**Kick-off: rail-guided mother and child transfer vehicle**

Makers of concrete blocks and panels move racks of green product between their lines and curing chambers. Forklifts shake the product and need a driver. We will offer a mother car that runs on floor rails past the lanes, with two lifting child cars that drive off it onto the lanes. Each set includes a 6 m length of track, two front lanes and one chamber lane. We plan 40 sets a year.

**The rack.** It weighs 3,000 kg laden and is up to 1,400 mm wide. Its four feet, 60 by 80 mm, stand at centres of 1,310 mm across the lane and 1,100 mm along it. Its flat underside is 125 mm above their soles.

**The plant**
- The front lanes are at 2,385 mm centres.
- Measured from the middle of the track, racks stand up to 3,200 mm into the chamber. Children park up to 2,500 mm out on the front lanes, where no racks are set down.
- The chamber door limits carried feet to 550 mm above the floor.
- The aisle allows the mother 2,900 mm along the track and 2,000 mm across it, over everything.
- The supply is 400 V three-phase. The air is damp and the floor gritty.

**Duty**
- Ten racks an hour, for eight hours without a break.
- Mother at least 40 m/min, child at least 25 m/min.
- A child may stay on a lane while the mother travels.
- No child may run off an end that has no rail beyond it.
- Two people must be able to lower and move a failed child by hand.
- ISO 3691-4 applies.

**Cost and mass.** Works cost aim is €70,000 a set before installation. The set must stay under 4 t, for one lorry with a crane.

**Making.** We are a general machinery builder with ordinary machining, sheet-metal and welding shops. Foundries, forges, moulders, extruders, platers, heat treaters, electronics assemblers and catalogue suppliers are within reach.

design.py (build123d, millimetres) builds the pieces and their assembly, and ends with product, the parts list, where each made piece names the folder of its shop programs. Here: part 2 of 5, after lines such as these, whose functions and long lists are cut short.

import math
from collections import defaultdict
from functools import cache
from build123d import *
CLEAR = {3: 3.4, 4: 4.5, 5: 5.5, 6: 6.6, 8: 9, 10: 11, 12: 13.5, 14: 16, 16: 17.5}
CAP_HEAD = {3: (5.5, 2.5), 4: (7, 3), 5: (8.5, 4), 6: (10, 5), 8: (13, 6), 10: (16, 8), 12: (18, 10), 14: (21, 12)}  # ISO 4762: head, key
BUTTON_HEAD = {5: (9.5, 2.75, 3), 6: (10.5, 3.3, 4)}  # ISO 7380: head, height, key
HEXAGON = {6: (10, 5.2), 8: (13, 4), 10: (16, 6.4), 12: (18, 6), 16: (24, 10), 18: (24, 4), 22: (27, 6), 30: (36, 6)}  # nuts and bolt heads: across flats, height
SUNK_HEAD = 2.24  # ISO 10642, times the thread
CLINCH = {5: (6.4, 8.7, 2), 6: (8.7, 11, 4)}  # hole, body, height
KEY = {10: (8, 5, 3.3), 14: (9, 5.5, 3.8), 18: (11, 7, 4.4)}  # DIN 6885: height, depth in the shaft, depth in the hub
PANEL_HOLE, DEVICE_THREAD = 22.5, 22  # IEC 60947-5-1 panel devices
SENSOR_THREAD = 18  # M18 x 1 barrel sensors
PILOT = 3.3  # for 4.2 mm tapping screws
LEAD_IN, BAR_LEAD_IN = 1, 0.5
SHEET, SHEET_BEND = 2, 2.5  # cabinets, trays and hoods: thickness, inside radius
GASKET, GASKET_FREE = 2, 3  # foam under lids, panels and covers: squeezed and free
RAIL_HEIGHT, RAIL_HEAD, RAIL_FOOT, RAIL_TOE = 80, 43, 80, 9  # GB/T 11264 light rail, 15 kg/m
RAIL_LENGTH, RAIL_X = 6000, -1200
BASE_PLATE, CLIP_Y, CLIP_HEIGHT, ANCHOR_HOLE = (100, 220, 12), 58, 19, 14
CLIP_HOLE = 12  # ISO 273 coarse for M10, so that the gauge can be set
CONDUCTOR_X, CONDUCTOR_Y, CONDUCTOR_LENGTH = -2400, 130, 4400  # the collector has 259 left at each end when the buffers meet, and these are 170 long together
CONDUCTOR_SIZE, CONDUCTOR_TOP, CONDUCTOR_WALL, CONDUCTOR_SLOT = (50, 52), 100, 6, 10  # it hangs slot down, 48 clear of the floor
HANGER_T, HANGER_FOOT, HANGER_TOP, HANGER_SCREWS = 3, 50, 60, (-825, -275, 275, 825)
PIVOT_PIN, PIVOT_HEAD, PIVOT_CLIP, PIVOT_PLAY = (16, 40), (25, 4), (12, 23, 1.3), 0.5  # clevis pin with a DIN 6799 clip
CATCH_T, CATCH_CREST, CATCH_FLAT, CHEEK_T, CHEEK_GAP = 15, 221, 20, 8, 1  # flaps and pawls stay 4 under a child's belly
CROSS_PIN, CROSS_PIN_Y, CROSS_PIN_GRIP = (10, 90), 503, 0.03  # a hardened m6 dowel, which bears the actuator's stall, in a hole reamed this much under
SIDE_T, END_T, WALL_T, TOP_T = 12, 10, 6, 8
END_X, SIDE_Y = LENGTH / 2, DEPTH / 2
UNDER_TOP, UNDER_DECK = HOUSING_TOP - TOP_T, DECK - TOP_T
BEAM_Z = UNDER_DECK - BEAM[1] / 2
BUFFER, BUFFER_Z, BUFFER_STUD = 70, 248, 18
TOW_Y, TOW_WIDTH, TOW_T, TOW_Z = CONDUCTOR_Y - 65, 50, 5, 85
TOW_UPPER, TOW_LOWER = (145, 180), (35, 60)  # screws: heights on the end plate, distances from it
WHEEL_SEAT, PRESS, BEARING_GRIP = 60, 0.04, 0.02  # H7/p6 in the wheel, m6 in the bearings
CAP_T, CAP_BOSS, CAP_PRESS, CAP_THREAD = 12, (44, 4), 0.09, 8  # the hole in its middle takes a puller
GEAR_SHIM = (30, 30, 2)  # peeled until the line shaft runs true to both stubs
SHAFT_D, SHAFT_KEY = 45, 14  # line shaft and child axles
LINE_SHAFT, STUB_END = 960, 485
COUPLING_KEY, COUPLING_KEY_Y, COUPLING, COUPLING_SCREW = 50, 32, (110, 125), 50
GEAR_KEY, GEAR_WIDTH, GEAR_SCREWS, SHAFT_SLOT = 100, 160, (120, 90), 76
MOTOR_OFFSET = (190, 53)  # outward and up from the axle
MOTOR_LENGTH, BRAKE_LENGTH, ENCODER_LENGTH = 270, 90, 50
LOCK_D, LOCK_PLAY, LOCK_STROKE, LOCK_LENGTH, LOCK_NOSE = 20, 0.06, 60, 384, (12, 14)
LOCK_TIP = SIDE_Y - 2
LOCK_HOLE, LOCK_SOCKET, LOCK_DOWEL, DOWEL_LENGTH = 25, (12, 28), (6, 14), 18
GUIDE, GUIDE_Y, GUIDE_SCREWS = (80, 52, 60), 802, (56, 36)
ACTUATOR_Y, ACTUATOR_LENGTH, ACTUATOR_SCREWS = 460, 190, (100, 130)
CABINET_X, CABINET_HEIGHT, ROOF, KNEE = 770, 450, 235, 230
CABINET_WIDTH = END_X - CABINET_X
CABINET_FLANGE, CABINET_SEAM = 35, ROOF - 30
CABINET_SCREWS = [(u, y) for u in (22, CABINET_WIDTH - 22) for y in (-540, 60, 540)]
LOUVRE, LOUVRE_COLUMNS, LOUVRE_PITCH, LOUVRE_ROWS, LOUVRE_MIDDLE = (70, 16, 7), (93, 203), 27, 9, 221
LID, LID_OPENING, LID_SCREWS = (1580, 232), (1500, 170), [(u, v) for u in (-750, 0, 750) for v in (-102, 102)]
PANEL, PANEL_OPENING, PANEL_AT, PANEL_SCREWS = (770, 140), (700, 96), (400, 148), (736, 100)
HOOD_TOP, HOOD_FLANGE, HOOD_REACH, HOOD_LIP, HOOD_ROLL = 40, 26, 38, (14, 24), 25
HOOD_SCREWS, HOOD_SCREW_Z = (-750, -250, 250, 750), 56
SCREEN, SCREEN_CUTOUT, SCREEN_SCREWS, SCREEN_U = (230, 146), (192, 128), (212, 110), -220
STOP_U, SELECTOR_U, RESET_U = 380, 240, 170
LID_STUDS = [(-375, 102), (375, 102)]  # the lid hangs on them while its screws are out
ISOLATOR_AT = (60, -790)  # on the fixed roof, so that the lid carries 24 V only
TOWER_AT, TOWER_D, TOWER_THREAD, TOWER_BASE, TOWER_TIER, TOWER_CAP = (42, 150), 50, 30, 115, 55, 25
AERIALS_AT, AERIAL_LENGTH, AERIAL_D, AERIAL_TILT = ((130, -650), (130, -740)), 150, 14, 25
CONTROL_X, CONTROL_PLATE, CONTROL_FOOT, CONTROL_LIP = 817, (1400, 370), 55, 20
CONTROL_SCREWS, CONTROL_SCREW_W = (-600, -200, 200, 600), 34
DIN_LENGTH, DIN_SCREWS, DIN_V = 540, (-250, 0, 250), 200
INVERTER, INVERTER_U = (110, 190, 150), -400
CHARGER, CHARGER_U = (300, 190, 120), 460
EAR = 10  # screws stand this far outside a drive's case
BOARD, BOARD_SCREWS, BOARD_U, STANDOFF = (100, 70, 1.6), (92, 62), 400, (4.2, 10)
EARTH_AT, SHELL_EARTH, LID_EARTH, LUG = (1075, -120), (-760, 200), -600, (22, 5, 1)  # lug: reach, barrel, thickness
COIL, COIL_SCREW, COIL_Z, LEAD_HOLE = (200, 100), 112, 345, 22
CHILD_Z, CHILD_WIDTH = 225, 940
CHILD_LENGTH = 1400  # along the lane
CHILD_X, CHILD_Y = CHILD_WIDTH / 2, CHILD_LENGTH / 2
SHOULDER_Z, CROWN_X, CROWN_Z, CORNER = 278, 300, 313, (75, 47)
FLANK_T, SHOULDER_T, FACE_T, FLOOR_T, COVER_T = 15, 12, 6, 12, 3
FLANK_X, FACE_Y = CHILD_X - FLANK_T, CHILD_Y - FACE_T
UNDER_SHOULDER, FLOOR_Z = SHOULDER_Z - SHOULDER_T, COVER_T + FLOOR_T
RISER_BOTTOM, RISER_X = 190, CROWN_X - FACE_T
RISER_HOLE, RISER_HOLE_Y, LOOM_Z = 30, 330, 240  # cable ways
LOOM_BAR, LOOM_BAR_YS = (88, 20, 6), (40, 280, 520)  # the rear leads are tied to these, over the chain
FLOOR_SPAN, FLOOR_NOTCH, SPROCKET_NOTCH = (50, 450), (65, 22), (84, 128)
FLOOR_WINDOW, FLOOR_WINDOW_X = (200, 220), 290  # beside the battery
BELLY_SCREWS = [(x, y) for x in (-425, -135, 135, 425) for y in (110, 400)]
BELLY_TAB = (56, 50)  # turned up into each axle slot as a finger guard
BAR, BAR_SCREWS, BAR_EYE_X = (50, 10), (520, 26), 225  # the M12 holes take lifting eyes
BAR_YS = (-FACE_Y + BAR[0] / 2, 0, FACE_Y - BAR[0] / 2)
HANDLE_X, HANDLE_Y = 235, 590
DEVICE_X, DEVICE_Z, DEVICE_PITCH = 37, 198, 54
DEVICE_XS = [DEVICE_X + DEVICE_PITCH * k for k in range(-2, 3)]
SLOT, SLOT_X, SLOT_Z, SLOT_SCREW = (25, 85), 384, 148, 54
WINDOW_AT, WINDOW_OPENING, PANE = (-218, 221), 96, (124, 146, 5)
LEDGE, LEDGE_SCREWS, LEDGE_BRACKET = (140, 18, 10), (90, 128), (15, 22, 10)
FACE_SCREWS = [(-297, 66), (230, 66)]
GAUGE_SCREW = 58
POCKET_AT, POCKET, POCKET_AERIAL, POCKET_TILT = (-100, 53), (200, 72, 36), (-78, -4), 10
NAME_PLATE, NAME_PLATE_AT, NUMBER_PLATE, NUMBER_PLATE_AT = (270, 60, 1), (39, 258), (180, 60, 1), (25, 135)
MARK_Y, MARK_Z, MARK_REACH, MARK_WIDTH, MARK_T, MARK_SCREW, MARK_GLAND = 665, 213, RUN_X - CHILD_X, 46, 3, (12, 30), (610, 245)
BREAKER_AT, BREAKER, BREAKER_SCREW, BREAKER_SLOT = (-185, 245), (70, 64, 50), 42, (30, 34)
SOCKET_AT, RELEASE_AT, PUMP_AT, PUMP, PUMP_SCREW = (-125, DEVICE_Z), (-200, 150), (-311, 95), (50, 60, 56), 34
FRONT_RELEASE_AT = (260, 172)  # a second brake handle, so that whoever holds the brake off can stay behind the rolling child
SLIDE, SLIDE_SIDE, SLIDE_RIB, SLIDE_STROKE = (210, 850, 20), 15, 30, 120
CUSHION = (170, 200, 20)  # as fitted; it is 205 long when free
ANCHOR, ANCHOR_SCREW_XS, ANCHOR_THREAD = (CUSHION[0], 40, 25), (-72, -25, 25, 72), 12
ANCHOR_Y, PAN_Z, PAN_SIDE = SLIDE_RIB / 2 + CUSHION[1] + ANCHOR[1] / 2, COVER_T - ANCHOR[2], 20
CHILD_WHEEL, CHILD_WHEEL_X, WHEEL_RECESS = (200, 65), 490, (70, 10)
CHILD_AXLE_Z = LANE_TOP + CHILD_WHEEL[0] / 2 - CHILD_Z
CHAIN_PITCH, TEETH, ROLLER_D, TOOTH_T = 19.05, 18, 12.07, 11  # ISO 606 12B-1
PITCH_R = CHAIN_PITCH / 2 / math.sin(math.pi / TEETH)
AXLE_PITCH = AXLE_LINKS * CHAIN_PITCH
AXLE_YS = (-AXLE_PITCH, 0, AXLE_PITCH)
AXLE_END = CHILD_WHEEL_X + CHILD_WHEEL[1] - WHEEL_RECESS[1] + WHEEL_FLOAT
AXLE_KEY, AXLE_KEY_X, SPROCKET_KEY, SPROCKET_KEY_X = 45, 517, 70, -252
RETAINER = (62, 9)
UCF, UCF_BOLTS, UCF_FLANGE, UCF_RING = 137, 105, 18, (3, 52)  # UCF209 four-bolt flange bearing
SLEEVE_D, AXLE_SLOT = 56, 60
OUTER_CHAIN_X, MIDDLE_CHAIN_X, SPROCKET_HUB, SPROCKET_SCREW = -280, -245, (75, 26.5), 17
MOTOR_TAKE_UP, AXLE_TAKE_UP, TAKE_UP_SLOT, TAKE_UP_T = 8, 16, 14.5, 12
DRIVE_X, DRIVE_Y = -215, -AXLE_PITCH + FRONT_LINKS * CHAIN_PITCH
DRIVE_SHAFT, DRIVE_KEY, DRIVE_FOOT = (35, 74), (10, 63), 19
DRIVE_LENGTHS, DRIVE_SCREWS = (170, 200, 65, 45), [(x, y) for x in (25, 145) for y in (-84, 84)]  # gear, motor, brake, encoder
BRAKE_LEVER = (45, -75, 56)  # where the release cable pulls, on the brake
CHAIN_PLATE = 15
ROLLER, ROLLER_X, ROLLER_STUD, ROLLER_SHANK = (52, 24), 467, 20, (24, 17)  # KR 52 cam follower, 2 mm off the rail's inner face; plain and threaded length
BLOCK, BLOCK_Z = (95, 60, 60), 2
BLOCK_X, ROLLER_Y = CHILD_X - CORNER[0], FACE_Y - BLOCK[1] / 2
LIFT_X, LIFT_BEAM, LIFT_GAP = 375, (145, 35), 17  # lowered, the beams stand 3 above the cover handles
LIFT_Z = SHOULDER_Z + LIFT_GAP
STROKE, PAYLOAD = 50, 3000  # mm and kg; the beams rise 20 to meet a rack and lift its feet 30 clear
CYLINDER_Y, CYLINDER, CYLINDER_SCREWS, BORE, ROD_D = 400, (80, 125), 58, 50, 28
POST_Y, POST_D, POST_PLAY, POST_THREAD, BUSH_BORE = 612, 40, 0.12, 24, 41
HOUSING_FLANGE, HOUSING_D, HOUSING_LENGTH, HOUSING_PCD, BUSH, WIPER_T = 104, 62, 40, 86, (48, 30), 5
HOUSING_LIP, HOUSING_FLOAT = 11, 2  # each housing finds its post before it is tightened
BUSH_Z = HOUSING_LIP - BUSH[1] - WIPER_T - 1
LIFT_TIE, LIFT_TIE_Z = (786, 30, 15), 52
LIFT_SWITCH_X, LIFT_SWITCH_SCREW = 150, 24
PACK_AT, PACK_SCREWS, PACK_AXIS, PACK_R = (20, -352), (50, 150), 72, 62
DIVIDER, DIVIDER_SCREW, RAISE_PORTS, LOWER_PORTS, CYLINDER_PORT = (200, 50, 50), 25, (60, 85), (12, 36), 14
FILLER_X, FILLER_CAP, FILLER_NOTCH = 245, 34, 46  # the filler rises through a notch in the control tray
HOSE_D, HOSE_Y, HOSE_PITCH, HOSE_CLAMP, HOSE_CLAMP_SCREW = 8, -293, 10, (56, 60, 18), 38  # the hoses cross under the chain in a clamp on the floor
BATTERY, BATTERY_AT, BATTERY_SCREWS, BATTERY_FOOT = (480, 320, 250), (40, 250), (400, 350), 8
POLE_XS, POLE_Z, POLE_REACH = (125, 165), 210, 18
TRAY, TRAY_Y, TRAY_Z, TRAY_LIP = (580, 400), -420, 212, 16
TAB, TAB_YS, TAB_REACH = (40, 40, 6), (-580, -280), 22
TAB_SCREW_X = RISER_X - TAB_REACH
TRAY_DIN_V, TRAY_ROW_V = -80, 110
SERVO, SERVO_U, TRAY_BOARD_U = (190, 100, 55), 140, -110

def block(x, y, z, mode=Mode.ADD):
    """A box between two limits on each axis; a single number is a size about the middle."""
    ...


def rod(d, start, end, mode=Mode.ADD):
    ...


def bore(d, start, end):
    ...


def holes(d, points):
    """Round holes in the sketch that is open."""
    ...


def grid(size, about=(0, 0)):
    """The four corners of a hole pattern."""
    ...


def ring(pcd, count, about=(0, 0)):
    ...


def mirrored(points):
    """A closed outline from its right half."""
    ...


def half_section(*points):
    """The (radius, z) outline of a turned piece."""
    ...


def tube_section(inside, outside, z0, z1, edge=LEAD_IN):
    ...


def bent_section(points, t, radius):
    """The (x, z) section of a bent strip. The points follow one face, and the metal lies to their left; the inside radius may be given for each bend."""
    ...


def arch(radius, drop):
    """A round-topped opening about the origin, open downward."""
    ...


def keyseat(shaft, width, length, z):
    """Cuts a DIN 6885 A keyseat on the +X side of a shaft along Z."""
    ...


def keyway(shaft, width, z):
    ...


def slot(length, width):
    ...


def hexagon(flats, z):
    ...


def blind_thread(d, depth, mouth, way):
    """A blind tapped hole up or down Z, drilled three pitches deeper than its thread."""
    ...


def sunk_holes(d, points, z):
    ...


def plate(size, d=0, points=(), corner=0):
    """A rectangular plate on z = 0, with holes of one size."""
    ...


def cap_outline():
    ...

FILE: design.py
def make_box_cap():
    with BuildPart() as piece:
        revolve(half_section(*cap_outline()), Axis.Z)
        blind_thread(CAP_THREAD, CAP_THREAD, (0, 0, CAP_BOSS[1]), -1)
    return piece.part


def shaft_outline(d, z0, z1, edge=BAR_LEAD_IN):
    return [(0, z0), (d / 2 - edge, z0), (d / 2, z0 + edge), (d / 2, z1 - edge), (d / 2 - edge, z1), (0, z1)]


def line_shaft_keys():
    """Length and place of each key in the line shaft."""
    return [(COUPLING_KEY, COUPLING_KEY_Y - LINE_SHAFT / 2), (GEAR_KEY, (SIDE_T + GEAR_WIDTH) / 2 + GEAR_SHIM[2]), (COUPLING_KEY, LINE_SHAFT / 2 - COUPLING_KEY_Y)]


def make_line_shaft():
    with BuildPart() as piece:
        revolve(half_section(*shaft_outline(SHAFT_D, -LINE_SHAFT / 2, LINE_SHAFT / 2)), Axis.Z)
        for length, z in line_shaft_keys():
            keyseat(SHAFT_D, SHAFT_KEY, length, z)
    return piece.part


# ---- Lane lock
def lock_outline():
    r = (LOCK_D - LOCK_PLAY) / 2
    return [(0, 0), (r - LEAD_IN, 0), (r, LEAD_IN), (r, LOCK_LENGTH - LOCK_NOSE[1]), (LOCK_NOSE[0] / 2, LOCK_LENGTH), (0, LOCK_LENGTH)]


CROSS_PIN_AT = CROSS_PIN_Y - LOCK_TIP + LOCK_LENGTH


def make_lock_pin():
    with BuildPart() as piece:
        revolve(half_section(*lock_outline()), Axis.Z)
        bore(LOCK_SOCKET[0], (0, 0, 0), (0, 0, LOCK_SOCKET[1]))
        bore(LOCK_DOWEL[0], (-LOCK_D, 0, LOCK_DOWEL[1]), (LOCK_D, 0, LOCK_DOWEL[1]))
        bore(CROSS_PIN[0] - CROSS_PIN_GRIP, (0, -LOCK_D, CROSS_PIN_AT), (0, LOCK_D, CROSS_PIN_AT))
    return piece.part


def make_lock_guide():
    """Its bore is the Z axis, and the face against the deck is at +Y."""
    top = UNDER_DECK - BEAM_Z
    with BuildPart() as piece:
        block(GUIDE[0], (top - GUIDE[1], top), GUIDE[2])
        bore(LOCK_D, (0, 0, -GUIDE[2]), (0, 0, GUIDE[2]))
        for x, z in grid(GUIDE_SCREWS):
            bore(CLEAR[8], (x, -top, z), (x, top, z))
    return piece.part


# ---- Cabinets
SLOPE = Plane(((ROOF + CABINET_WIDTH) / 2, 0, (KNEE + CABINET_HEIGHT) / 2), x_dir=(0, 1, 0), z_dir=(CABINET_HEIGHT - KNEE, 0, CABINET_WIDTH - ROOF))
OUTER_WALL = Plane((CABINET_WIDTH, 0, 0), x_dir=(0, 1, 0), z_dir=(1, 0, 0))
PANEL_PLACES = [(s * PANEL_AT[0], PANEL_AT[1]) for s in (-1, 1)]
PANEL_CORNERS, HOOD_PLACES = [p for place in PANEL_PLACES for p in grid(PANEL_SCREWS, place)], [(y, HOOD_SCREW_Z) for y in HOOD_SCREWS]
WALL_SCREWS = PANEL_CORNERS + HOOD_PLACES


def make_cabinet_back(console=False):
    with BuildPart() as piece:
        extrude(bent_section([(CABINET_SEAM, CABINET_HEIGHT), (0, CABINET_HEIGHT), (0, 0), (CABINET_FLANGE, 0)], SHEET, SHEET_BEND), amount=SIDE_Y - SHEET, both=True)
        for u, y in CABINET_SCREWS[:3]:
            bore(CLINCH[6][0], (u, y, 0), (u, y, SHEET))
        bore(6, (0, *SHELL_EARTH), (SHEET, *SHELL_EARTH))
        if console:
            for d, (u, y) in [(TOWER_THREAD + 0.5, TOWER_AT), (PANEL_HOLE, ISOLATOR_AT), *[(CLEAR[8], p) for p in AERIALS_AT]]:
                bore(d, (u, y, CABINET_HEIGHT), (u, y, CABINET_HEIGHT - SHEET))
    return piece.part


def make_console_back():
    return make_cabinet_back(console=True)


def make_cabinet_front():
    outline = [(CABINET_WIDTH - CABINET_FLANGE, 0), (CABINET_WIDTH, 0), (CABINET_WIDTH, KNEE), (ROOF, CABINET_HEIGHT), (CABINET_SEAM, CABINET_HEIGHT)]
    with BuildPart() as piece:
        extrude(bent_section(outline, SHEET, SHEET_BEND), amount=SIDE_Y - SHEET, both=True)
        with BuildSketch(SLOPE):
            RectangleRounded(*LID_OPENING, 10)
            with Locations(*LID_SCREWS):
                Circle(CLINCH[5][0] / 2)
            with Locations(*LID_STUDS):
                Circle(3)
        extrude(amount=-SHEET, mode=Mode.SUBTRACT)
        with BuildSketch(OUTER_WALL):
            with Locations(*PANEL_PLACES):
                RectangleRounded(*PANEL_OPENING, 10)
            with Locations(*WALL_SCREWS):
                Circle(CLINCH[5][0] / 2)
        extrude(amount=-SHEET, mode=Mode.SUBTRACT)
        for u, y in CABINET_SCREWS[3:]:
            bore(CLINCH[6][0], (u, y, 0), (u, y, SHEET))
    return piece.part


def louvre():
    length, width, height = LOUVRE
    with BuildPart() as hood:
        with BuildSketch(Plane.XZ):
            Polygon(*mirrored([(length / 2, 0), (length / 2 - height, height)]), align=None)
        extrude(amount=width / 2, both=True)
        with BuildSketch(Plane.YZ):
            Polygon((-width / 2, 0), (width / 2, 0), (-width / 2, height), align=None)
        extrude(amount=length, both=True, mode=Mode.INTERSECT)
    return hood.part


def cabinet_end_outline(hand):
    return [(hand * u, v) for u, v in [(0, 0), (CABINET_WIDTH, 0), (CABINET_WIDTH, KNEE), (ROOF, CABINET_HEIGHT), (0, CABINET_HEIGHT)]][::hand]


def louvre_places(hand):
    return [(hand * u, LOUVRE_MIDDLE + (k - (LOUVRE_ROWS - 1) / 2) * LOUVRE_PITCH) for u in LOUVRE_COLUMNS for k in range(LOUVRE_ROWS)]


def make_right_cabinet_end(hand=1):
    hood = louvre()
    with BuildPart() as piece:
        with BuildSketch():
            Polygon(*cabinet_end_outline(hand), align=None)
        extrude(amount=SHEET)
        for z, mode in ((SHEET, Mode.ADD), (0, Mode.SUBTRACT)):
            with Locations(*[(u, v, z) for u, v in louvre_places(hand)]):
                add(hood, mode=mode)
    return piece.part


def make_left_cabinet_end():
    return make_right_cabinet_end(hand=-1)


def make_charger_lid(console=False):
    with BuildPart() as piece:
        with BuildSketch():
            RectangleRounded(*LID, 5)
            holes(CLEAR[5], LID_SCREWS)
            holes(CLEAR[6], LID_STUDS)
            holes(PANEL_HOLE, [(STOP_U, 0)])
            holes(6, [(LID_EARTH, 0)])
            if console:
                holes(PANEL_HOLE, [(u, 0) for u in (SELECTOR_U, RESET_U)])
                holes(CLEAR[4], grid(SCREEN_SCREWS, (SCREEN_U, 0)))
                with Locations((SCREEN_U, 0)):
                    RectangleRounded(*SCREEN_CUTOUT, 2, mode=Mode.SUBTRACT)
        extrude(amount=SHEET)
    return piece.part


def make_console_lid():
    return make_charger_lid(console=True)


def make_service_panel():
    return plate((*PANEL, SHEET), CLEAR[5], grid(PANEL_SCREWS), 5)


def gasket(size, opening, screws, middles=((0, 0),)):
    """A self-adhesive foam frame, drawn at its free thickness."""
    with BuildPart() as piece:
        with BuildSketch():
            RectangleRounded(*size, 5)
            with Locations(*middles):
                RectangleRounded(*opening, 10, mode=Mode.SUBTRACT)
            holes(CLEAR[6], screws)
        extrude(amount=GASKET_FREE)
    return piece.part


def make_lid_gasket():
    return gasket(LID, LID_OPENING, LID_SCREWS + LID_STUDS)


def make_panel_gasket():
    return gasket(PANEL, PANEL_OPENING, grid(PANEL_SCREWS))


def make_end_hood():
    under = HOOD_TOP - SHEET
    with BuildPart() as piece:
        extrude(bent_section([(0, HOOD_TOP + HOOD_FLANGE), (0, under), (HOOD_REACH, under), (HOOD_REACH + HOOD_LIP[0], under - HOOD_LIP[1])], SHEET, (SHEET_BEND, HOOD_ROLL)), amount=SIDE_Y, both=True)
        for y in HOOD_SCREWS:
            bore(CLEAR[5], (0, y, HOOD_SCREW_Z), (SHEET, y, HOOD_SCREW_Z))
    return piece.part


def ears(size, about):
    """The four screws of a drive's back plate."""
    return grid((size[0] - 3 * EAR, size[1] + 2 * EAR), about)


def make_charger_plate(console=False):
    pilots = [*[(u, DIN_V) for u in DIN_SCREWS], *(ears(INVERTER, (INVERTER_U, DIN_V)) if console else ears(CHARGER, (CHARGER_U, DIN_V)))]
    with BuildPart() as piece:
        extrude(bent_section([(CONTROL_LIP, CONTROL_PLATE[1]), (-SHEET, CONTROL_PLATE[1]), (-SHEET, 0), (CONTROL_FOOT, 0)], SHEET, SHEET_BEND), amount=CONTROL_PLATE[0] / 2, both=True)
        with BuildSketch(Plane.YZ):
            with Locations(*pilots):
                Circle(PILOT / 2)
            if console:
                with Locations(*grid(BOARD_SCREWS, (BOARD_U, DIN_V))):
                    Circle(STANDOFF[0] / 2)
        extrude(amount=-SHEET, mode=Mode.SUBTRACT)
        for y in CONTROL_SCREWS:
            bore(CLEAR[6], (CONTROL_SCREW_W, y, 0), (CONTROL_SCREW_W, y, SHEET))
    return piece.part


def make_console_plate():
    return make_charger_plate(console=True)


def make_interface_board():
    return plate(BOARD, 3.2, grid(BOARD_SCREWS), 2)


# ---- Child body: plates are drawn in the child's own lengths and heights
LIFT_SWITCH_ZS = [LIFT_TIE_Z + LIFT_TIE[2] / 2 + rise for rise in (0, STROKE)]


def make_rear_face(front=False):
    with BuildPart() as piece:
        with BuildSketch():
            Polygon(*mirrored([(CHILD_X - CORNER[0], 0), (CHILD_X, CORNER[1]), (CHILD_X, SHOULDER_Z), (CROWN_X, SHOULDER_Z), (CROWN_X, CROWN_Z)]), align=None)
            with Locations((-SLOT_X, SLOT_Z), (SLOT_X, SLOT_Z)):
                RectangleRounded(*SLOT, 3, mode=Mode.SUBTRACT)
            holes(4, grid((2 * SLOT_X, 2 * SLOT_SCREW), (0, SLOT_Z)))
            holes(PANEL_HOLE, [(x, DEVICE_Z) for x in (DEVICE_XS if front else DEVICE_XS[:1])])
            if front:
                with Locations(WINDOW_AT):
                    RectangleRounded(WINDOW_OPENING, WINDOW_OPENING, 3, mode=Mode.SUBTRACT)
                with Locations(POCKET_AT):
                    RectangleRounded(*POCKET[:2], 3, mode=Mode.SUBTRACT)
                holes(5, grid(LEDGE_SCREWS, WINDOW_AT))
                holes(4, [(WINDOW_AT[0] + s * GAUGE_SCREW, WINDOW_AT[1]) for s in (-1, 1)])
                holes(6, FACE_SCREWS)
                holes(PANEL_HOLE, [FRONT_RELEASE_AT])
            else:
                holes(4, [(LIFT_SWITCH_X + s * LIFT_SWITCH_SCREW, z) for s in (-1, 1) for z in LIFT_SWITCH_ZS])
                holes(PANEL_HOLE, [SOCKET_AT, RELEASE_AT, PUMP_AT])
                holes(6, [(PUMP_AT[0] + s * PUMP_SCREW, PUMP_AT[1]) for s in (-1, 1)])
                holes(4, [(BREAKER_AT[0] + s * BREAKER_SCREW, BREAKER_AT[1]) for s in (-1, 1)])
                with Locations(BREAKER_AT):
                    RectangleRounded(*BREAKER_SLOT, 3, mode=Mode.SUBTRACT)
        extrude(amount=FACE_T)
    return piece.part


def make_front_face():
    return make_rear_face(front=True)


AXLE_ENTRIES = [y + s * AXLE_TAKE_UP / 2 for y, s in zip(AXLE_YS, (-1, 0, 1))]  # each axle goes in at the middle of its take-up


def make_sensor_flank(coils=False):
    notch, block_top, bolts = FACE_Y - BLOCK[1], BLOCK_Z + BLOCK[2], (UCF_BOLTS, UCF_BOLTS)
    with BuildPart() as piece:
        with BuildSketch():
            Polygon(*mirrored([(notch, COVER_T), (notch, block_top), (FACE_Y, block_top), (FACE_Y, UNDER_SHOULDER)]), align=None)
            with Locations(*[(y, CHILD_AXLE_Z) for y in AXLE_ENTRIES]):
                add(arch(AXLE_SLOT / 2, CHILD_AXLE_Z), mode=Mode.SUBTRACT)
            with Locations(*[(y, CHILD_AXLE_Z) for y in AXLE_ENTRIES[::2]]):
                SlotCenterToCenter(AXLE_TAKE_UP, AXLE_SLOT, mode=Mode.SUBTRACT)
                with Locations(*grid(bolts)):
                    SlotCenterToCenter(AXLE_TAKE_UP, TAKE_UP_SLOT, mode=Mode.SUBTRACT)
            holes(14, grid(bolts, (0, CHILD_AXLE_Z)))
            if coils:
                holes(6, [(s * AXLE_PITCH / 2 + k * COIL_SCREW, COIL_Z - CHILD_Z) for s in (-1, 1) for k in (-1, 1)])
                holes(LEAD_HOLE, [(s * AXLE_PITCH / 2, COIL_Z - CHILD_Z) for s in (-1, 1)])
            else:
                holes(6, [(s * MARK_Y + k * MARK_SCREW[0], MARK_Z + MARK_SCREW[1]) for s in (-1, 1) for k in (-1, 1)])
                holes(12, [(s * MARK_GLAND[0], MARK_GLAND[1]) for s in (-1, 1)])
        extrude(amount=FLANK_T)
    return piece.part


def make_take_up_plate():
    """The nut of an end axle's four bearing screws: it slides with the bearing, behind the wheel, and covers the slots."""
    with BuildPart() as piece:
        with BuildSketch():
            RectangleRounded(UCF + 8, UCF + 8, 20)
            add(arch(AXLE_SLOT / 2, UCF), mode=Mode.SUBTRACT)
            holes(14, grid((UCF_BOLTS, UCF_BOLTS)))
        extrude(amount=TAKE_UP_T)
    return piece.part


def make_loom_bar():
    return plate(LOOM_BAR, 6, [(u, 0) for u in (-24, 0, 24)])


def make_coil_flank():
    return make_sensor_flank(coils=True)


def make_shoulder():
    with BuildPart() as piece:
        with BuildSketch():
            with Locations(((CROWN_X + CHILD_X) / 2, 0)):
                Rectangle(CHILD_X - CROWN_X, 2 * FACE_Y)
            for s in (-1, 1):
                holes(ROD_D + 4, [(LIFT_X, s * CYLINDER_Y)])
                holes(CLEAR[10], grid((CYLINDER_SCREWS, CYLINDER_SCREWS), (LIFT_X, s * CYLINDER_Y)))
                holes(HOUSING_D + HOUSING_FLOAT, [(LIFT_X, s * POST_Y)])
                holes(8 + HOUSING_FLOAT, ring(HOUSING_PCD, 3, (LIFT_X, s * POST_Y)))
        extrude(amount=SHOULDER_T)
    return piece.part


def make_riser():
    return plate((2 * FACE_Y, CROWN_Z - RISER_BOTTOM, FACE_T), RISER_HOLE, [(k * RISER_HOLE_Y, LOOM_Z - (CROWN_Z + RISER_BOTTOM) / 2) for k in (-1, 0, 1)])


HOSE_CLAMPS_AT = [(s * OUTER_CHAIN_X, HOSE_Y) for s in (-1, 1)]


def floor_screws(front):
    """Thread and places of the screws that hold equipment on a floor plate."""
    if front:
        return {10: [(DRIVE_X + x, DRIVE_Y + y) for x, y in DRIVE_SCREWS], 8: grid(PACK_SCREWS, PACK_AT), 6: [(x, y + s * HOSE_CLAMP_SCREW) for x, y in HOSE_CLAMPS_AT for s in (-1, 1)]}
    return {8: grid(BATTERY_SCREWS, BATTERY_AT)}


def make_battery_floor(front=False):
    way, (near, far), inner = -1 if front else 1, FLOOR_SPAN, FLANK_X - FLOOR_NOTCH[0]
    half = [(inner, near), (inner, near + FLOOR_NOTCH[1]), (FLANK_X, near + FLOOR_NOTCH[1]), (FLANK_X, far - FLOOR_NOTCH[1]), (inner, far - FLOOR_NOTCH[1]), (inner, far)]
    with BuildPart() as piece:
        with BuildSketch():
            Polygon(*[(way * x, way * y) for x, y in mirrored(half)], align=None)
            with Locations((SPROCKET_KEY_X, 0)):
                RectangleRounded(*SPROCKET_NOTCH, 6, mode=Mode.SUBTRACT)
            if not front:
                with Locations((-FLOOR_WINDOW_X, BATTERY_AT[1]), (FLOOR_WINDOW_X, BATTERY_AT[1])):
                    RectangleRounded(*FLOOR_WINDOW, 30, mode=Mode.SUBTRACT)
            holes(6, [(x, way * y) for x, y in BELLY_SCREWS])
            for d, points in floor_screws(front).items():
                holes(d, points)
        extrude(amount=FLOOR_T)
    return piece.part


def make_drive_floor():
    return make_battery_floor(front=True)


ROLLER_THREAD = sum(ROLLER_SHANK) + 3


def make_roller_block():
    """The stud's hole is blind, and is cut from below."""
    x, core = ROLLER_X - BLOCK_X, ROLLER_STUD - 1.5
    with BuildPart() as piece:
        block((0, BLOCK[0]), BLOCK[1], (0, BLOCK[2]))
        section = half_section((0, 0), (ROLLER_STUD / 2, 0), (ROLLER_STUD / 2, ROLLER_THREAD), (core / 2, ROLLER_THREAD), (core / 2, ROLLER_THREAD + 4.5), (0, ROLLER_THREAD + 4.5 + 0.3 * core))
        revolve(Pos(x, 0, 0) * section, Axis((x, 0, 0), (0, 0, 1)), mode=Mode.SUBTRACT)
    return piece.part


def make_cover_bar():
    with BuildPart() as piece:
        add(plate((2 * RISER_X, *BAR), 6, grid(BAR_SCREWS)))
        with Locations((-BAR_EYE_X, 0), (BAR_EYE_X, 0)):
            Hole(6)
    return piece.part


def make_tray_tab():
    return plate(TAB, 6, [(TAB[0] / 2 - TAB_REACH, 0)])

def make_aerial_pocket():
    """A four-sided pan; its floor is on z = 0 and its rim at the pocket's depth."""
    length, width, depth = POCKET
    with BuildPart() as piece:
        for span, run, turn in ((length, width, 0), (width, length, 90)):
            side = span / 2 + SHEET
            section = bent_section([(-side, depth), (-side, -SHEET), (side, -SHEET), (side, depth)], SHEET, SHEET_BEND)
            extrude(section.rotate(Axis.Z, turn), amount=run / 2 - SHEET_BEND - 1, both=True)
        bore(CLEAR[8], (*POCKET_AERIAL, 0), (*POCKET_AERIAL, -SHEET))
    return piece.part


def cover_screws():
    """Those of the +Y cover."""
    return [(s * BAR_SCREWS[0] / 2, y + BAR_SCREWS[1] / 2) for s in (-1, 1) for y in BAR_YS[1:]]


def make_cover_gasket():
    opening = (2 * RISER_X - 16, FACE_Y - 1.5 * BAR[0])
    return gasket((2 * CROWN_X, CHILD_LENGTH), opening, [(x, s * y) for x, y in cover_screws() for s in (-1, 1)], [(0, s * (BAR[0] + opening[1]) / 2) for s in (-1, 1)])


def make_top_cover():
    with BuildPart() as piece:
        with BuildSketch():
            with Locations((0, (CHILD_Y + 1) / 2)):
                RectangleRounded(2 * CROWN_X, CHILD_Y - 1, 2)
            holes(CLEAR[6], cover_screws())
            holes(CLEAR[8], [(-HANDLE_X, HANDLE_Y), (HANDLE_X, HANDLE_Y)])
        extrude(amount=COVER_T)
    return piece.part


def make_belly_plate():
    notch_x, notch_y, end, side = BLOCK_X - 2, FACE_Y - BLOCK[1] - 2, FACE_Y - 1, FLANK_X + 1
    tab_x = side + 3 * COVER_T
    tabs = bent_section([(-tab_x, BELLY_TAB[1]), (-tab_x, 0), (tab_x, 0), (tab_x, BELLY_TAB[1])], COVER_T, COVER_T)
    with BuildPart() as piece:
        with BuildSketch():
            Polygon(*mirrored([(notch_x, -end), (notch_x, -notch_y), (side, -notch_y), (side, notch_y), (notch_x, notch_y), (notch_x, end)]), align=None)
            holes(CLEAR[6], [(x, s * y) for x, y in BELLY_SCREWS for s in (-1, 1)])
            with Locations((0, -ANCHOR_Y), (0, ANCHOR_Y)):
                RectangleRounded(ANCHOR[0] + 14, ANCHOR[1] + 14, 5, mode=Mode.SUBTRACT)  # clear of the anchors' welds
        extrude(amount=COVER_T)
        for y in AXLE_ENTRIES:
            extrude(Pos(0, y, 0) * tabs, amount=BELLY_TAB[0] / 2, both=True)
    return piece.part


def make_window_pane():
    return plate(PANE, CLEAR[5], grid(LEDGE_SCREWS), 2)


def make_window_ledge():
    return plate(LEDGE, CLEAR[5], [(s * LEDGE_SCREWS[0] / 2, 0) for s in (-1, 1)])


def make_ledge_bracket():
    """The pane and its lower ledge stand on two of these; x runs out from the end plate."""
    reach, height, t = LEDGE_BRACKET
    with BuildPart() as piece:
        with BuildSketch():
            Polygon((0, 0), (0, -height), (reach / 3, -height), (reach, -height / 3), (reach, 0), align=None)
        extrude(amount=t)
    return piece.part


def make_name_plate():
    return plate(NAME_PLATE, corner=2)


def make_number_plate():
    return plate(NUMBER_PLATE, corner=2)


def make_sensor_bracket():
    with BuildPart() as piece:
        extrude(bent_section([(0, MARK_SCREW[1] + 12), (0, 0), (MARK_REACH + 21, 0)], MARK_T, MARK_T), amount=MARK_WIDTH / 2, both=True)
        for y in (-MARK_SCREW[0], MARK_SCREW[0]):
            bore(CLEAR[6], (0, y, MARK_SCREW[1]), (MARK_T, y, MARK_SCREW[1]))
        bore(SENSOR_THREAD + 0.5, (MARK_REACH, 0, 0), (MARK_REACH, 0, MARK_T))
    return piece.part


def make_control_tray():
    half = TRAY[1] / 2
    with BuildPart() as piece:
        extrude(bent_section([(-half, TRAY_LIP), (-half, -SHEET), (half, -SHEET), (half, TRAY_LIP)], SHEET, SHEET_BEND).rotate(Axis.Z, 90), amount=TRAY[0] / 2, both=True)
        with BuildSketch():
            for d, points in ((CLEAR[6], [(s * TAB_SCREW_X, y - TRAY_Y) for s in (-1, 1) for y in TAB_YS]), (STANDOFF[0], grid(BOARD_SCREWS, (TRAY_BOARD_U, TRAY_ROW_V))),
                              (PILOT, [*[(u, TRAY_DIN_V) for u in DIN_SCREWS], *ears(SERVO, (SERVO_U, TRAY_ROW_V))])):
                with Locations(*points):
                    Circle(d / 2)
            with Locations((PACK_AT[0] + FILLER_X + FILLER_NOTCH / 2, PACK_AT[1] - TRAY_Y)):
                SlotCenterToCenter(FILLER_NOTCH, FILLER_NOTCH)
        extrude(amount=-SHEET, mode=Mode.SUBTRACT)
    return piece.part


# ---- Child buffer
def make_buffer_slide():
    """At the end of its stroke, the end of a window meets the other anchor."""
    window = CUSHION[1] + ANCHOR[1] + SLIDE_STROKE
    with BuildPart() as piece:
        with BuildSketch():
            RectangleRounded(*SLIDE[:2], 8)
            with Locations(*[(0, s * (SLIDE_RIB + window) / 2) for s in (-1, 1)]):
                RectangleRounded(SLIDE[0] - 2 * SLIDE_SIDE, window, 4, mode=Mode.SUBTRACT)
        extrude(amount=SLIDE[2])
    return piece.part


def make_buffer_anchor():
    with BuildPart() as piece:
        add(plate(ANCHOR))
        for x in ANCHOR_SCREW_XS:
            blind_thread(6, ANCHOR_THREAD, (x, 0, 0), 1)
    return piece.part


PAN_SCREWS = [(x, s * ANCHOR_Y) for s in (-1, 1) for x in ANCHOR_SCREW_XS]


def make_buffer_pan():
    """It carries and guides the slide, and keeps the cushions from buckling; its floor is on z = 0."""
    side = SLIDE[0] / 2 + 2 * COVER_T + 0.5
    with BuildPart() as piece:
        extrude(bent_section([(-side, PAN_SIDE), (-side, -COVER_T), (side, -COVER_T), (side, PAN_SIDE)], COVER_T, COVER_T), amount=ANCHOR_Y + ANCHOR[1] / 2, both=True)
        for x, y in PAN_SCREWS:
            bore(CLEAR[6], (x, y, 0), (x, y, -COVER_T))
    return piece.part


# ---- Child wheels and lift
def child_wheel_outline():
    bore_r, tread, width, recess, floor = SHAFT_D / 2, CHILD_WHEEL[0] / 2, CHILD_WHEEL[1], WHEEL_RECESS[0] / 2, CHILD_WHEEL[1] - WHEEL_RECESS[1]
    return [(bore_r, LEAD_IN), (bore_r + LEAD_IN, 0), (tread - 4, 0), (tread, 4), (tread, width - 4), (tread - 4, width), (recess + LEAD_IN, width), (recess, width - LEAD_IN), (recess, floor), (bore_r, floor)]


def make_child_wheel():
    with BuildPart() as piece:
        revolve(half_section(*child_wheel_outline()), Axis.Z)
        keyway(SHAFT_D, SHAFT_KEY, (0, CHILD_WHEEL[1]))
    return piece.part


AXLE_KEYS = [(AXLE_KEY, -AXLE_KEY_X), (SPROCKET_KEY, SPROCKET_KEY_X), (AXLE_KEY, AXLE_KEY_X)]


def make_driven_axle():
    with BuildPart() as piece:
        revolve(half_section(*shaft_outline(SHAFT_D, -AXLE_END, AXLE_END)), Axis.Z)
        for length, z in AXLE_KEYS:
            keyseat(SHAFT_D, SHAFT_KEY, length, z)
        for way in (-1, 1):
            blind_thread(12, POST_THREAD, (0, 0, -way * AXLE_END), way)
    return piece.part


def make_axle_sleeve():
    with BuildPart() as piece:
        revolve(tube_section(SHAFT_D + 0.5, SLEEVE_D, 0, CHILD_WHEEL_X - FLANK_X + UCF_RING[0], 0.5), Axis.Z)
    return piece.part


def retainer_outline():
    r, t, hole, head = RETAINER[0] / 2, RETAINER[1], CLEAR[12] / 2, SUNK_HEAD * 6
    return [(hole, 0), (r, 0), (r, t - LEAD_IN), (r - LEAD_IN, t), (head, t), (hole, t - head + hole)]


def make_wheel_retainer():
    with BuildPart() as piece:
        revolve(half_section(*retainer_outline()), Axis.Z)
    return piece.part


def make_lift_beam():
    with BuildPart() as piece:
        block(LIFT_BEAM[0], CHILD_LENGTH, (0, LIFT_BEAM[1]))
        sunk_holes(12, [(0, -POST_Y), (0, POST_Y)], LIFT_BEAM[1])
    return piece.part


POST_LENGTH = LIFT_Z - LIFT_TIE_Z - LIFT_TIE[2]


def make_lift_post():
    with BuildPart() as piece:
        revolve(half_section(*shaft_outline(POST_D - POST_PLAY, 0, POST_LENGTH, LEAD_IN)), Axis.Z)
        blind_thread(12, POST_THREAD, (0, 0, 0), 1)
        blind_thread(12, POST_THREAD, (0, 0, POST_LENGTH), -1)
    return piece.part


def make_lift_tie():
    return plate(LIFT_TIE, CLEAR[12], [(-LIFT_X, 0), (LIFT_X, 0)])


def housing_outline():
    body, flange, seat, lip, low = HOUSING_D / 2, HOUSING_FLANGE / 2, BUSH[0] / 2, BUSH_BORE / 2 + 1, HOUSING_LIP - HOUSING_LENGTH
    return [(lip, low), (body - LEAD_IN, low), (body, low + LEAD_IN), (body, 0), (flange, 0), (flange, HOUSING_LIP - LEAD_IN), (flange - LEAD_IN, HOUSING_LIP),
            (seat + LEAD_IN, HOUSING_LIP), (seat, HOUSING_LIP - LEAD_IN), (seat, BUSH_Z), (lip, BUSH_Z)]


def make_guide_housing():
    with BuildPart() as piece:
        revolve(half_section(*housing_outline()), Axis.Z)
        for x, y in ring(HOUSING_PCD, 3):
            bore(8, (x, y, 0), (x, y, HOUSING_LIP))
    return piece.part


def make_guide_bush():
    with BuildPart() as piece:
        revolve(tube_section(BUSH_BORE, BUSH[0] + PRESS, 0, BUSH[1], BAR_LEAD_IN), Axis.Z)
    return piece.part


# ---- Bought fasteners: a screw bears on z = 0 and points to -Z, a nut stands on z = 0
def cap_screw(d, length):
    with BuildPart() as piece:
        rod(d, (0, 0, -length), (0, 0, 0))
        rod(CAP_HEAD[d][0], (0, 0, 0), (0, 0, d))
        extrude(hexagon(CAP_HEAD[d][1], d), amount=-0.55 * d, mode=Mode.SUBTRACT)
    return piece.part


def button_screw(d, length):
    head, height, key = BUTTON_HEAD[d]
    with BuildPart() as piece:
        with BuildSketch(Plane.XZ) as section:
            with BuildLine():
                Polyline((0.25 * head, height), (0, height), (0, -length), (d / 2, -length), (d / 2, 0), (head / 2, 0), (head / 2, 0.15 * height))
                ThreePointArc((head / 2, 0.15 * height), (0.4 * head, 0.65 * height), (0.25 * head, height))
            make_face()
        revolve(section.sketch, Axis.Z)
        extrude(hexagon(key, height), amount=-0.7 * height, mode=Mode.SUBTRACT)
    return piece.part


def sunk_screw(d, length):
    head = SUNK_HEAD * d / 2
    with BuildPart() as piece:
        revolve(half_section((0, -length), (d / 2, -length), (d / 2, d / 2 - head), (head, 0), (0, 0)), Axis.Z)
        extrude(hexagon(round(0.65 * d), 0), amount=-0.4 * d, mode=Mode.SUBTRACT)
    return piece.part


def hexagon_bolt(d, length):
    with BuildPart() as piece:
        rod(d, (0, 0, -length), (0, 0, 0))
        extrude(hexagon(HEXAGON[d][0], 0), amount=HEXAGON[d][1])
    return piece.part


PIVOT_GRIP = CATCH_T + 2 * (CHEEK_GAP + CHEEK_T)


def make_pivot_pin():
    groove = -PIVOT_GRIP - PIVOT_PLAY
    with BuildPart() as piece:
        rod(PIVOT_HEAD[0], (0, 0, 0), (0, 0, PIVOT_HEAD[1]))
        rod(PIVOT_PIN[0], (0, 0, -PIVOT_PIN[1]), (0, 0, 0))
        add(bush(PIVOT_CLIP[0], PIVOT_CLIP[1], groove - PIVOT_CLIP[2] - 0.05, groove), mode=Mode.SUBTRACT)
    return piece.part


def make_pivot_clip():
    groove, outside, t = PIVOT_CLIP
    with BuildPart() as piece:
        add(bush(groove, outside, 0, t))
        block((0, outside), 0.85 * groove, (0, t), Mode.SUBTRACT)
    return piece.part


def set_screw(d, length):
    with BuildPart() as piece:
        rod(d, (0, 0, -length), (0, 0, 0))
        extrude(hexagon(d / 2, 0), amount=-0.4 * d, mode=Mode.SUBTRACT)
    return piece.part


def tapping_screw():
    with BuildPart() as piece:
        rod(4.2, (0, 0, -9.5), (0, 0, 0))
        rod(8, (0, 0, 0), (0, 0, 3.1))
        fillet(piece.edges().group_by(Axis.Z)[-1], 1.5)
        extrude(hexagon(3, 3.1), amount=-2, mode=Mode.SUBTRACT)
    return piece.part


def nut(d):
    with BuildPart() as piece:
        extrude(hexagon(HEXAGON[d][0], 0), amount=HEXAGON[d][1])
        Hole(d / 2)
    return piece.part


def clinch_nut(d):
    shank, body, height = CLINCH[d]
    with BuildPart() as piece:
        revolve(half_section((d / 2, -0.9), (shank / 2, -0.9), (shank / 2, 0), (body / 2, 0), (body / 2, height), (d / 2, height)), Axis.Z)
    return piece.part


def bush(inside, outside, z0, z1):
    with BuildPart() as piece:
        rod(outside, (0, 0, z0), (0, 0, z1))
        if inside:
            Hole(inside / 2)
    return piece.part


def cable_bush(hole, length):
    with BuildPart() as piece:
        rod(hole, (0, 0, -length), (0, 0, 0))
        rod(hole + 5, (0, 0, 0), (0, 0, 2))
        Hole(hole / 2 - 1.5)
    return piece.part


def parallel_key(shaft, width, length):
    """As it lies in the +X side of a shaft along Z."""
    with BuildPart() as piece:
        extrude(Plane((shaft / 2 - KEY[width][1], 0, 0), x_dir=(0, 0, 1), z_dir=(1, 0, 0)) * slot(length, width), amount=KEY[width][0])
    return piece.part


def cable_gland(thread, cable):
    with BuildPart() as piece:
        rod(thread, (0, 0, -8), (0, 0, 0))
        extrude(hexagon(1.25 * thread, 0), amount=0.7 * thread)
        rod(1.1 * thread, (0, 0, 0), (0, 0, 1.1 * thread))
        Hole(cable / 2)
    return piece.part


# ---- Bought for the track
def make_floor_rail():
    foot, head = RAIL_FOOT / 2, RAIL_HEAD / 2
    with BuildPart() as piece:
        with BuildSketch(Plane.YZ) as section:
            Polygon(*mirrored([(foot, 0), (foot, RAIL_TOE), (26, RAIL_TOE), (4, 17), (4, 55), (head, 60), (head, RAIL_HEIGHT)]), align=None)
            fillet(section.vertices().group_by(Axis.Y)[-1], 7)
        extrude(amount=RAIL_LENGTH / 2, both=True)
    return piece.part


def make_rail_clip():
    with BuildPart() as piece:
        block(45, (RAIL_FOOT / 2 - CLIP_Y, 20), (0, RAIL_TOE))
        block(45, (-30, 20), (RAIL_TOE, CLIP_HEIGHT))
        Hole(CLIP_HOLE / 2)
    return piece.part


CONDUCTOR_BOTTOM = CONDUCTOR_TOP - CONDUCTOR_SIZE[1]
HANGER_XS = [s * CONDUCTOR_LENGTH / 4 + x for s in (-1, 1) for x in HANGER_SCREWS]


def make_conductor_rail():
    """Its ends are capped, and its slot looks down and takes no finger."""
    inside = CONDUCTOR_LENGTH - 2 * CONDUCTOR_WALL
    with BuildPart() as piece:
        block(CONDUCTOR_LENGTH, CONDUCTOR_SIZE[0], (CONDUCTOR_BOTTOM, CONDUCTOR_TOP))
        block(inside, CONDUCTOR_SIZE[0] - 2 * CONDUCTOR_WALL, (CONDUCTOR_BOTTOM + CONDUCTOR_WALL, CONDUCTOR_TOP - CONDUCTOR_WALL), Mode.SUBTRACT)
        block(inside, CONDUCTOR_SLOT, (CONDUCTOR_BOTTOM, CONDUCTOR_BOTTOM + CONDUCTOR_WALL), Mode.SUBTRACT)
        for x in HANGER_XS:
            bore(6, (x, 0, CONDUCTOR_TOP), (x, 0, CONDUCTOR_TOP - CONDUCTOR_WALL))
    return piece.part


def make_feed_box():
    """It closes the rail's -X end; the plant's cable comes in by its gland."""
    middle = CONDUCTOR_TOP - CONDUCTOR_SIZE[1] / 2
    with BuildPart() as piece:
        block((-120, 0), 80, (middle - 35, middle + 35))
        fillet(piece.edges().filter_by(Axis.X), 6)
        rod(28, (-120, 0, middle), (-145, 0, middle))
    return piece.part


def make_collector():
    """The trolley in the conductor rail, and its head under the tow arm, from the mother's end face."""
    y = TOW_Y - CONDUCTOR_Y
    with BuildPart() as piece:
        block((-150, 30), CONDUCTOR_SIZE[0] - 2 * CONDUCTOR_WALL - 2, (CONDUCTOR_BOTTOM + CONDUCTOR_WALL + 0.2, CONDUCTOR_TOP - CONDUCTOR_WALL - 2))
        block((-110, -10), CONDUCTOR_SLOT - 2, (25, CONDUCTOR_BOTTOM + 2 * CONDUCTOR_WALL))
        block((-110, -10), (y, 0), (25, CONDUCTOR_BOTTOM - 6))
        block((-125, -10), (y - 27, y + 27), (25, TOW_Z))
        rod(22, (-100, y, TOW_Z), (-100, y, TOW_Z + 18))
        for x in TOW_LOWER:
            bore(8, (-x, y, TOW_Z), (-x, y, TOW_Z - 14))
    return piece.part


# ---- Bought for the mother's drive. The gearmotor's Z is the axle, +X is up and +Y points to the well
MOTOR_AT = (MOTOR_OFFSET[1], -MOTOR_OFFSET[0])


def make_travel_gear():
    with BuildPart() as piece:
        with BuildSketch():
            Circle(95)
            with Locations(MOTOR_AT):
                Circle(105)
            with Locations(Location(Vector(MOTOR_AT) / 2, math.degrees(math.atan2(MOTOR_AT[1], MOTOR_AT[0])))):
                Rectangle(Vector(MOTOR_AT).length, 180)
        extrude(amount=GEAR_WIDTH)
        Hole(33)
        for y, x in grid(GEAR_SCREWS):
            bore(12, (x, y, 0), (x, y, 22))
    return piece.part


def make_travel_output():
    with BuildPart() as piece:
        add(bush(SHAFT_D, 65.8, -4, GEAR_WIDTH + 16))
        keyway(SHAFT_D, SHAFT_KEY, (-4, GEAR_WIDTH + 16))
        bore(8, (0, 0, GEAR_WIDTH + 8), (0, 34, GEAR_WIDTH + 8))
    return piece.part


def make_travel_motor():
    """IEC 100 frame with a B5 flange, cooling ribs and a terminal box toward the hatch."""
    with BuildPart() as piece:
        rod(200, (0, 0, 0), (0, 0, 16))
        rod(165, (0, 0, 16), (0, 0, MOTOR_LENGTH))
        with BuildSketch(Plane.XY.offset(36)):
            with PolarLocations(88, 20):
                Rectangle(20, 5)
        extrude(amount=MOTOR_LENGTH - 46)
        block(104, (-135, -70), (60, 165))
    return piece.part


def make_travel_brake():
    with BuildPart() as piece:
        rod(195, (0, 0, 0), (0, 0, BRAKE_LENGTH))
        fillet(piece.edges().group_by(Axis.Z)[-1], 18)
    return piece.part


def make_encoder(length):
    with BuildPart() as piece:
        rod(58, (0, 0, 0), (0, 0, length))
        rod(16, (0, 0, length / 2), (42, 0, length / 2))
    return piece.part


def make_coupling():
    d, length = COUPLING
    with BuildPart() as piece:
        rod(72, (0, 0, -length / 2), (0, 0, length / 2))
        rod(92, (0, 0, -38), (0, 0, 38))
        rod(d, (0, 0, -12), (0, 0, 12))
        Hole(SHAFT_D / 2)
        keyway(SHAFT_D, SHAFT_KEY, length)
        for z in (-COUPLING_SCREW, COUPLING_SCREW):
            bore(8, (0, 0, z), (0, 36, z))
    return piece.part


def make_buffer(size=BUFFER):
    with BuildPart() as piece:
        rod(size, (0, 0, 0), (0, 0, size))
        fillet(piece.edges().group_by(Axis.Z)[-1], 20)
        rod(12, (0, 0, -BUFFER_STUD), (0, 0, 0))
    return piece.part


def make_lock_actuator():
    """Its rod leaves along +Z from z = 0; the feet against the deck are at +Y."""
    top = UNDER_DECK - BEAM_Z
    with BuildPart() as piece:
        block(76, (-22, top), (-ACTUATOR_LENGTH, 0))
        fillet(piece.edges().filter_by(Axis.Z).group_by(Axis.Y)[0], 14)
        block(ACTUATOR_SCREWS[0] + 20, (top - 8, top), (15 - ACTUATOR_LENGTH, -15))
        for x, z in grid(ACTUATOR_SCREWS, (0, -ACTUATOR_LENGTH / 2)):
            bore(CLEAR[8], (x, 0, z), (x, top, z))
        bore(20.2, (0, 0, 0), (0, 0, -40))
        bore(28.2, (0, 0, -40), (0, 0, -55 - LOCK_STROKE))
    return piece.part


def make_lock_rod():
    reach = LOCK_TIP - LOCK_LENGTH - ACTUATOR_Y
    with BuildPart() as piece:
        rod(28, (0, 0, -55 - LOCK_STROKE), (0, 0, -40 - LOCK_STROKE))
        rod(20, (0, 0, -40 - LOCK_STROKE), (0, 0, reach))
        rod(LOCK_SOCKET[0] - 0.1, (0, 0, reach), (0, 0, reach + 24))
        bore(LOCK_DOWEL[0], (-LOCK_D, 0, reach + LOCK_DOWEL[1]), (LOCK_D, 0, reach + LOCK_DOWEL[1]))
    return piece.part


# ---- Bought for the child's drive and lift. The gearmotor's Z is its shaft, from the gear's output face; +X is up
def make_flange_housing():
    with BuildPart() as piece:
        with BuildSketch():
            RectangleRounded(UCF, UCF, 16)
            holes(CLEAR[14], grid((UCF_BOLTS, UCF_BOLTS)))
        extrude(amount=UCF_FLANGE)
        revolve(half_section((0, UCF_FLANGE), (56, UCF_FLANGE), (51, 38), (0, 38)), Axis.Z)
        Hole(30.1)
    return piece.part


def make_flange_ring():
    with BuildPart() as piece:
        add(bush(SHAFT_D, 60, *UCF_RING))
        bore(8, (0, 0, UCF_RING[1] - 7), (0, 30, UCF_RING[1] - 7))
    return piece.part


def roller_places():
    """Where the rollers lie on a sprocket, the first on +X."""
    return ring(2 * PITCH_R, TEETH)


def make_sprocket(shaft, key):
    with BuildPart() as piece:
        with BuildSketch():
            Circle(PITCH_R + 4.2)
            holes(ROLLER_D + 0.2, roller_places())
            with PolarLocations(PITCH_R, TEETH):
                Polygon((-3, -5.3), (6, -9.6), (6, 9.6), (-3, 5.3), align=None, mode=Mode.SUBTRACT)
        extrude(amount=TOOTH_T / 2, both=True)
        rod(SPROCKET_HUB[0], (0, 0, 0), (0, 0, SPROCKET_HUB[1]))
        Hole(shaft / 2)
        keyway(shaft, key, (-TOOTH_T, SPROCKET_HUB[1]))
        bore(8, (0, 0, SPROCKET_SCREW), (0, SPROCKET_HUB[0], SPROCKET_SCREW))
    return piece.part


def make_chain(links):
    """A closed roller chain round sprockets at the origin and that many pitches along +Y."""
    span, wrap = links * CHAIN_PITCH, roller_places()
    pins = [*[(x, y + span) for x, y in wrap[:TEETH // 2 + 1]], *wrap[TEETH // 2:], wrap[0], *[(s * PITCH_R, k * CHAIN_PITCH) for s in (-1, 1) for k in range(1, links)]]
    with BuildPart() as piece:
        with BuildSketch(Plane.XY.offset(-9.5), Plane.XY.offset(5.9)):
            with Locations((0, span / 2)):
                SlotCenterToCenter(span, 2 * PITCH_R + CHAIN_PLATE, rotation=90)
                SlotCenterToCenter(span, 2 * PITCH_R - CHAIN_PLATE, rotation=90, mode=Mode.SUBTRACT)
        extrude(amount=3.6)
        with BuildSketch():
            with Locations(*pins):
                Circle(ROLLER_D / 2)
        extrude(amount=5.9, both=True)
    return piece.part


def hose_lanes():
    return [(k - 1.5) * HOSE_PITCH for k in range(4)]


def make_hose_clamp():
    """Four hoses lie side by side in it, under a steel cover."""
    with BuildPart() as piece:
        add(eared_case(HOSE_CLAMP, HOSE_CLAMP_SCREW, 6))
        for x in hose_lanes():
            bore(HOSE_D, (x, -HOSE_CLAMP[1], HOSE_D / 2 + 1), (x, HOSE_CLAMP[1], HOSE_D / 2 + 1))
    return piece.part


def make_drive_gear():
    base, length = FLOOR_Z - CHILD_AXLE_Z, DRIVE_LENGTHS[0]
    with BuildPart() as piece:
        block((base, 82), 132, (0, length))
        fillet(piece.edges().filter_by(Axis.Z).group_by(Axis.X)[-1], 45)
        block((base, base + DRIVE_FOOT), 210, (8, length - 8))
        with BuildSketch(Plane.YZ.offset(base)):
            with Locations(*[(y - MOTOR_TAKE_UP / 2, z) for z, y in DRIVE_SCREWS]):
                SlotCenterToCenter(MOTOR_TAKE_UP, CLEAR[10])
        extrude(amount=DRIVE_FOOT, mode=Mode.SUBTRACT)
        bore(DRIVE_SHAFT[0] + 0.2, (0, 0, 0), (0, 0, 60))
    return piece.part


DRIVE_KEY_Z = -DRIVE_SHAFT[1] / 2 - 1


def make_drive_output():
    with BuildPart() as piece:
        revolve(half_section(*shaft_outline(DRIVE_SHAFT[0], -DRIVE_SHAFT[1], 60)), Axis.Z)
        keyseat(DRIVE_SHAFT[0], *DRIVE_KEY, DRIVE_KEY_Z)
    return piece.part


def make_drive_motor():
    with BuildPart() as piece:
        block(130, 130, (0, DRIVE_LENGTHS[1]))
        chamfer(piece.edges().filter_by(Axis.Z), 18)
        rod(26, (0, 0, 150), (82, 0, 150))
    return piece.part


def make_drive_brake():
    with BuildPart() as piece:
        rod(118, (0, 0, 0), (0, 0, DRIVE_LENGTHS[2]))
        rod(16, (0, 0, 30), (72, 0, 30))
        block((BRAKE_LEVER[0] - 10, BRAKE_LEVER[0] + 10), (BRAKE_LEVER[1] - 10, 0), (BRAKE_LEVER[2] - 8, BRAKE_LEVER[2]))  # hand release
    return piece.part


def make_roller_stud():
    with BuildPart() as piece:
        rod(36, (0, 0, 0), (0, 0, ROLLER[1] + 1))
        rod(ROLLER_STUD, (0, 0, -sum(ROLLER_SHANK)), (0, 0, 0))
        extrude(hexagon(10, ROLLER[1] + 1), amount=-8, mode=Mode.SUBTRACT)
    return piece.part


PISTON_Z = 15 - CYLINDER[1]


def make_cylinder_barrel():
    with BuildPart() as piece:
        block(CYLINDER[0], CYLINDER[0], (-CYLINDER[1], 0))
        chamfer(piece.edges().filter_by(Axis.Z), 4)
        for x in (-CYLINDER_PORT, CYLINDER_PORT):
            extrude(Pos(x, 0, 0) * hexagon(19, -CYLINDER[1]), amount=-12)  # G1/4 hose fittings: lower, raise
        rod(20, (0, 0, 12 - CYLINDER[1]), (0, CYLINDER[0] / 2 + 10, 12 - CYLINDER[1]))  # pilot-operated check valve
        bore(ROD_D + 0.2, (0, 0, 0), (0, 0, PISTON_Z))
        bore(BORE, (0, 0, PISTON_Z), (0, 0, PISTON_Z + 35 + STROKE))
        for x, y in grid((CYLINDER_SCREWS, CYLINDER_SCREWS)):
            bore(10, (x, y, 0), (x, y, -22))
    return piece.part


def make_cylinder_rod():
    """The beam only lies on its tilting saddle: it takes no side load, and can't pull the beam down on a hand."""
    top = LIFT_Z - UNDER_SHOULDER
    with BuildPart() as piece:
        rod(BORE - 0.2, (0, 0, PISTON_Z), (0, 0, PISTON_Z + 35))
        rod(ROD_D, (0, 0, PISTON_Z), (0, 0, top - 10))
        rod(ROD_D - 8, (0, 0, top - 10), (0, 0, top - 8))
        rod(ROD_D, (0, 0, top - 8), (0, 0, top))
    return piece.part


def make_power_pack():
    """Motor, valve block and tank in a row along X, on a foot."""
    top = PACK_AXIS + PACK_R
    with BuildPart() as piece:
        rod(2 * PACK_R - 10, (-215, 0, PACK_AXIS), (0, 0, PACK_AXIS))
        rod(2 * PACK_R, (0, 0, PACK_AXIS), (225, 0, PACK_AXIS))
        fillet(piece.edges().filter_by(GeomType.CIRCLE).filter_by(lambda e: abs(e.center().X) > 200), 14)
        block(84, 2 * PACK_R + 2, (0, top + 1))
        block(84, PACK_SCREWS[1] + 20, (0, 8))
        rod(24, (200, 0, PACK_AXIS + 30), (FILLER_X, 0, PACK_AXIS + 30))
        rod(26, (FILLER_X, 0, PACK_AXIS + 15), (FILLER_X, 0, TRAY_Z - FLOOR_Z + 10))
        rod(FILLER_CAP, (FILLER_X, 0, TRAY_Z - FLOOR_Z + 10), (FILLER_X, 0, TRAY_Z - FLOOR_Z + 28))  # filler cap with breather and dipstick
        block((-190, -150), 44, (PACK_AXIS, top + 16))  # starter relay
        for x, y in grid(PACK_SCREWS):
            bore(CLEAR[8], (x, y, 0), (x, y, 8))
        for x in (-DIVIDER_SCREW, DIVIDER_SCREW):
            bore(8, (x, 0, top + 1), (x, 0, top - 15))
    return piece.part


def make_hand_pump():
    """Its lever socket passes the end plate."""
    with BuildPart() as piece:
        add(eared_case(PUMP, PUMP_SCREW, 6))
        rod(DEVICE_THREAD, (0, 0, 0), (0, 0, -32))
        bore(12, (-DEVICE_THREAD, 0, -20), (DEVICE_THREAD, 0, -20))
    return piece.part


def make_flow_divider():
    with BuildPart() as piece:
        block(*DIVIDER[:2], (0, DIVIDER[2]))
        for x in [s * port for s in (-1, 1) for port in RAISE_PORTS + LOWER_PORTS]:
            rod(18, (x, 0, DIVIDER[2] / 2), (x, DIVIDER[1] / 2 + 12, DIVIDER[2] / 2))
        for x in (-DIVIDER_SCREW, DIVIDER_SCREW):
            bore(CLEAR[8], (x, 0, 0), (x, 0, DIVIDER[2]))
    return piece.part


# ---- Bought electrics: each stands on z = 0, its mounting face
def make_battery():
    with BuildPart() as piece:
        block(*BATTERY[:2], (0, BATTERY[2]))
        fillet(piece.edges().filter_by(Axis.Z), 10)
        block(BATTERY_SCREWS[0] + 30, BATTERY_SCREWS[1] + 24, (0, BATTERY_FOOT))
        for x in POLE_XS:
            rod(22, (x, 0, POLE_Z), (x, BATTERY[1] / 2 + POLE_REACH, POLE_Z))
        for x, y in grid(BATTERY_SCREWS):
            bore(CLEAR[8], (x, y, 0), (x, y, BATTERY_FOOT))
    return piece.part
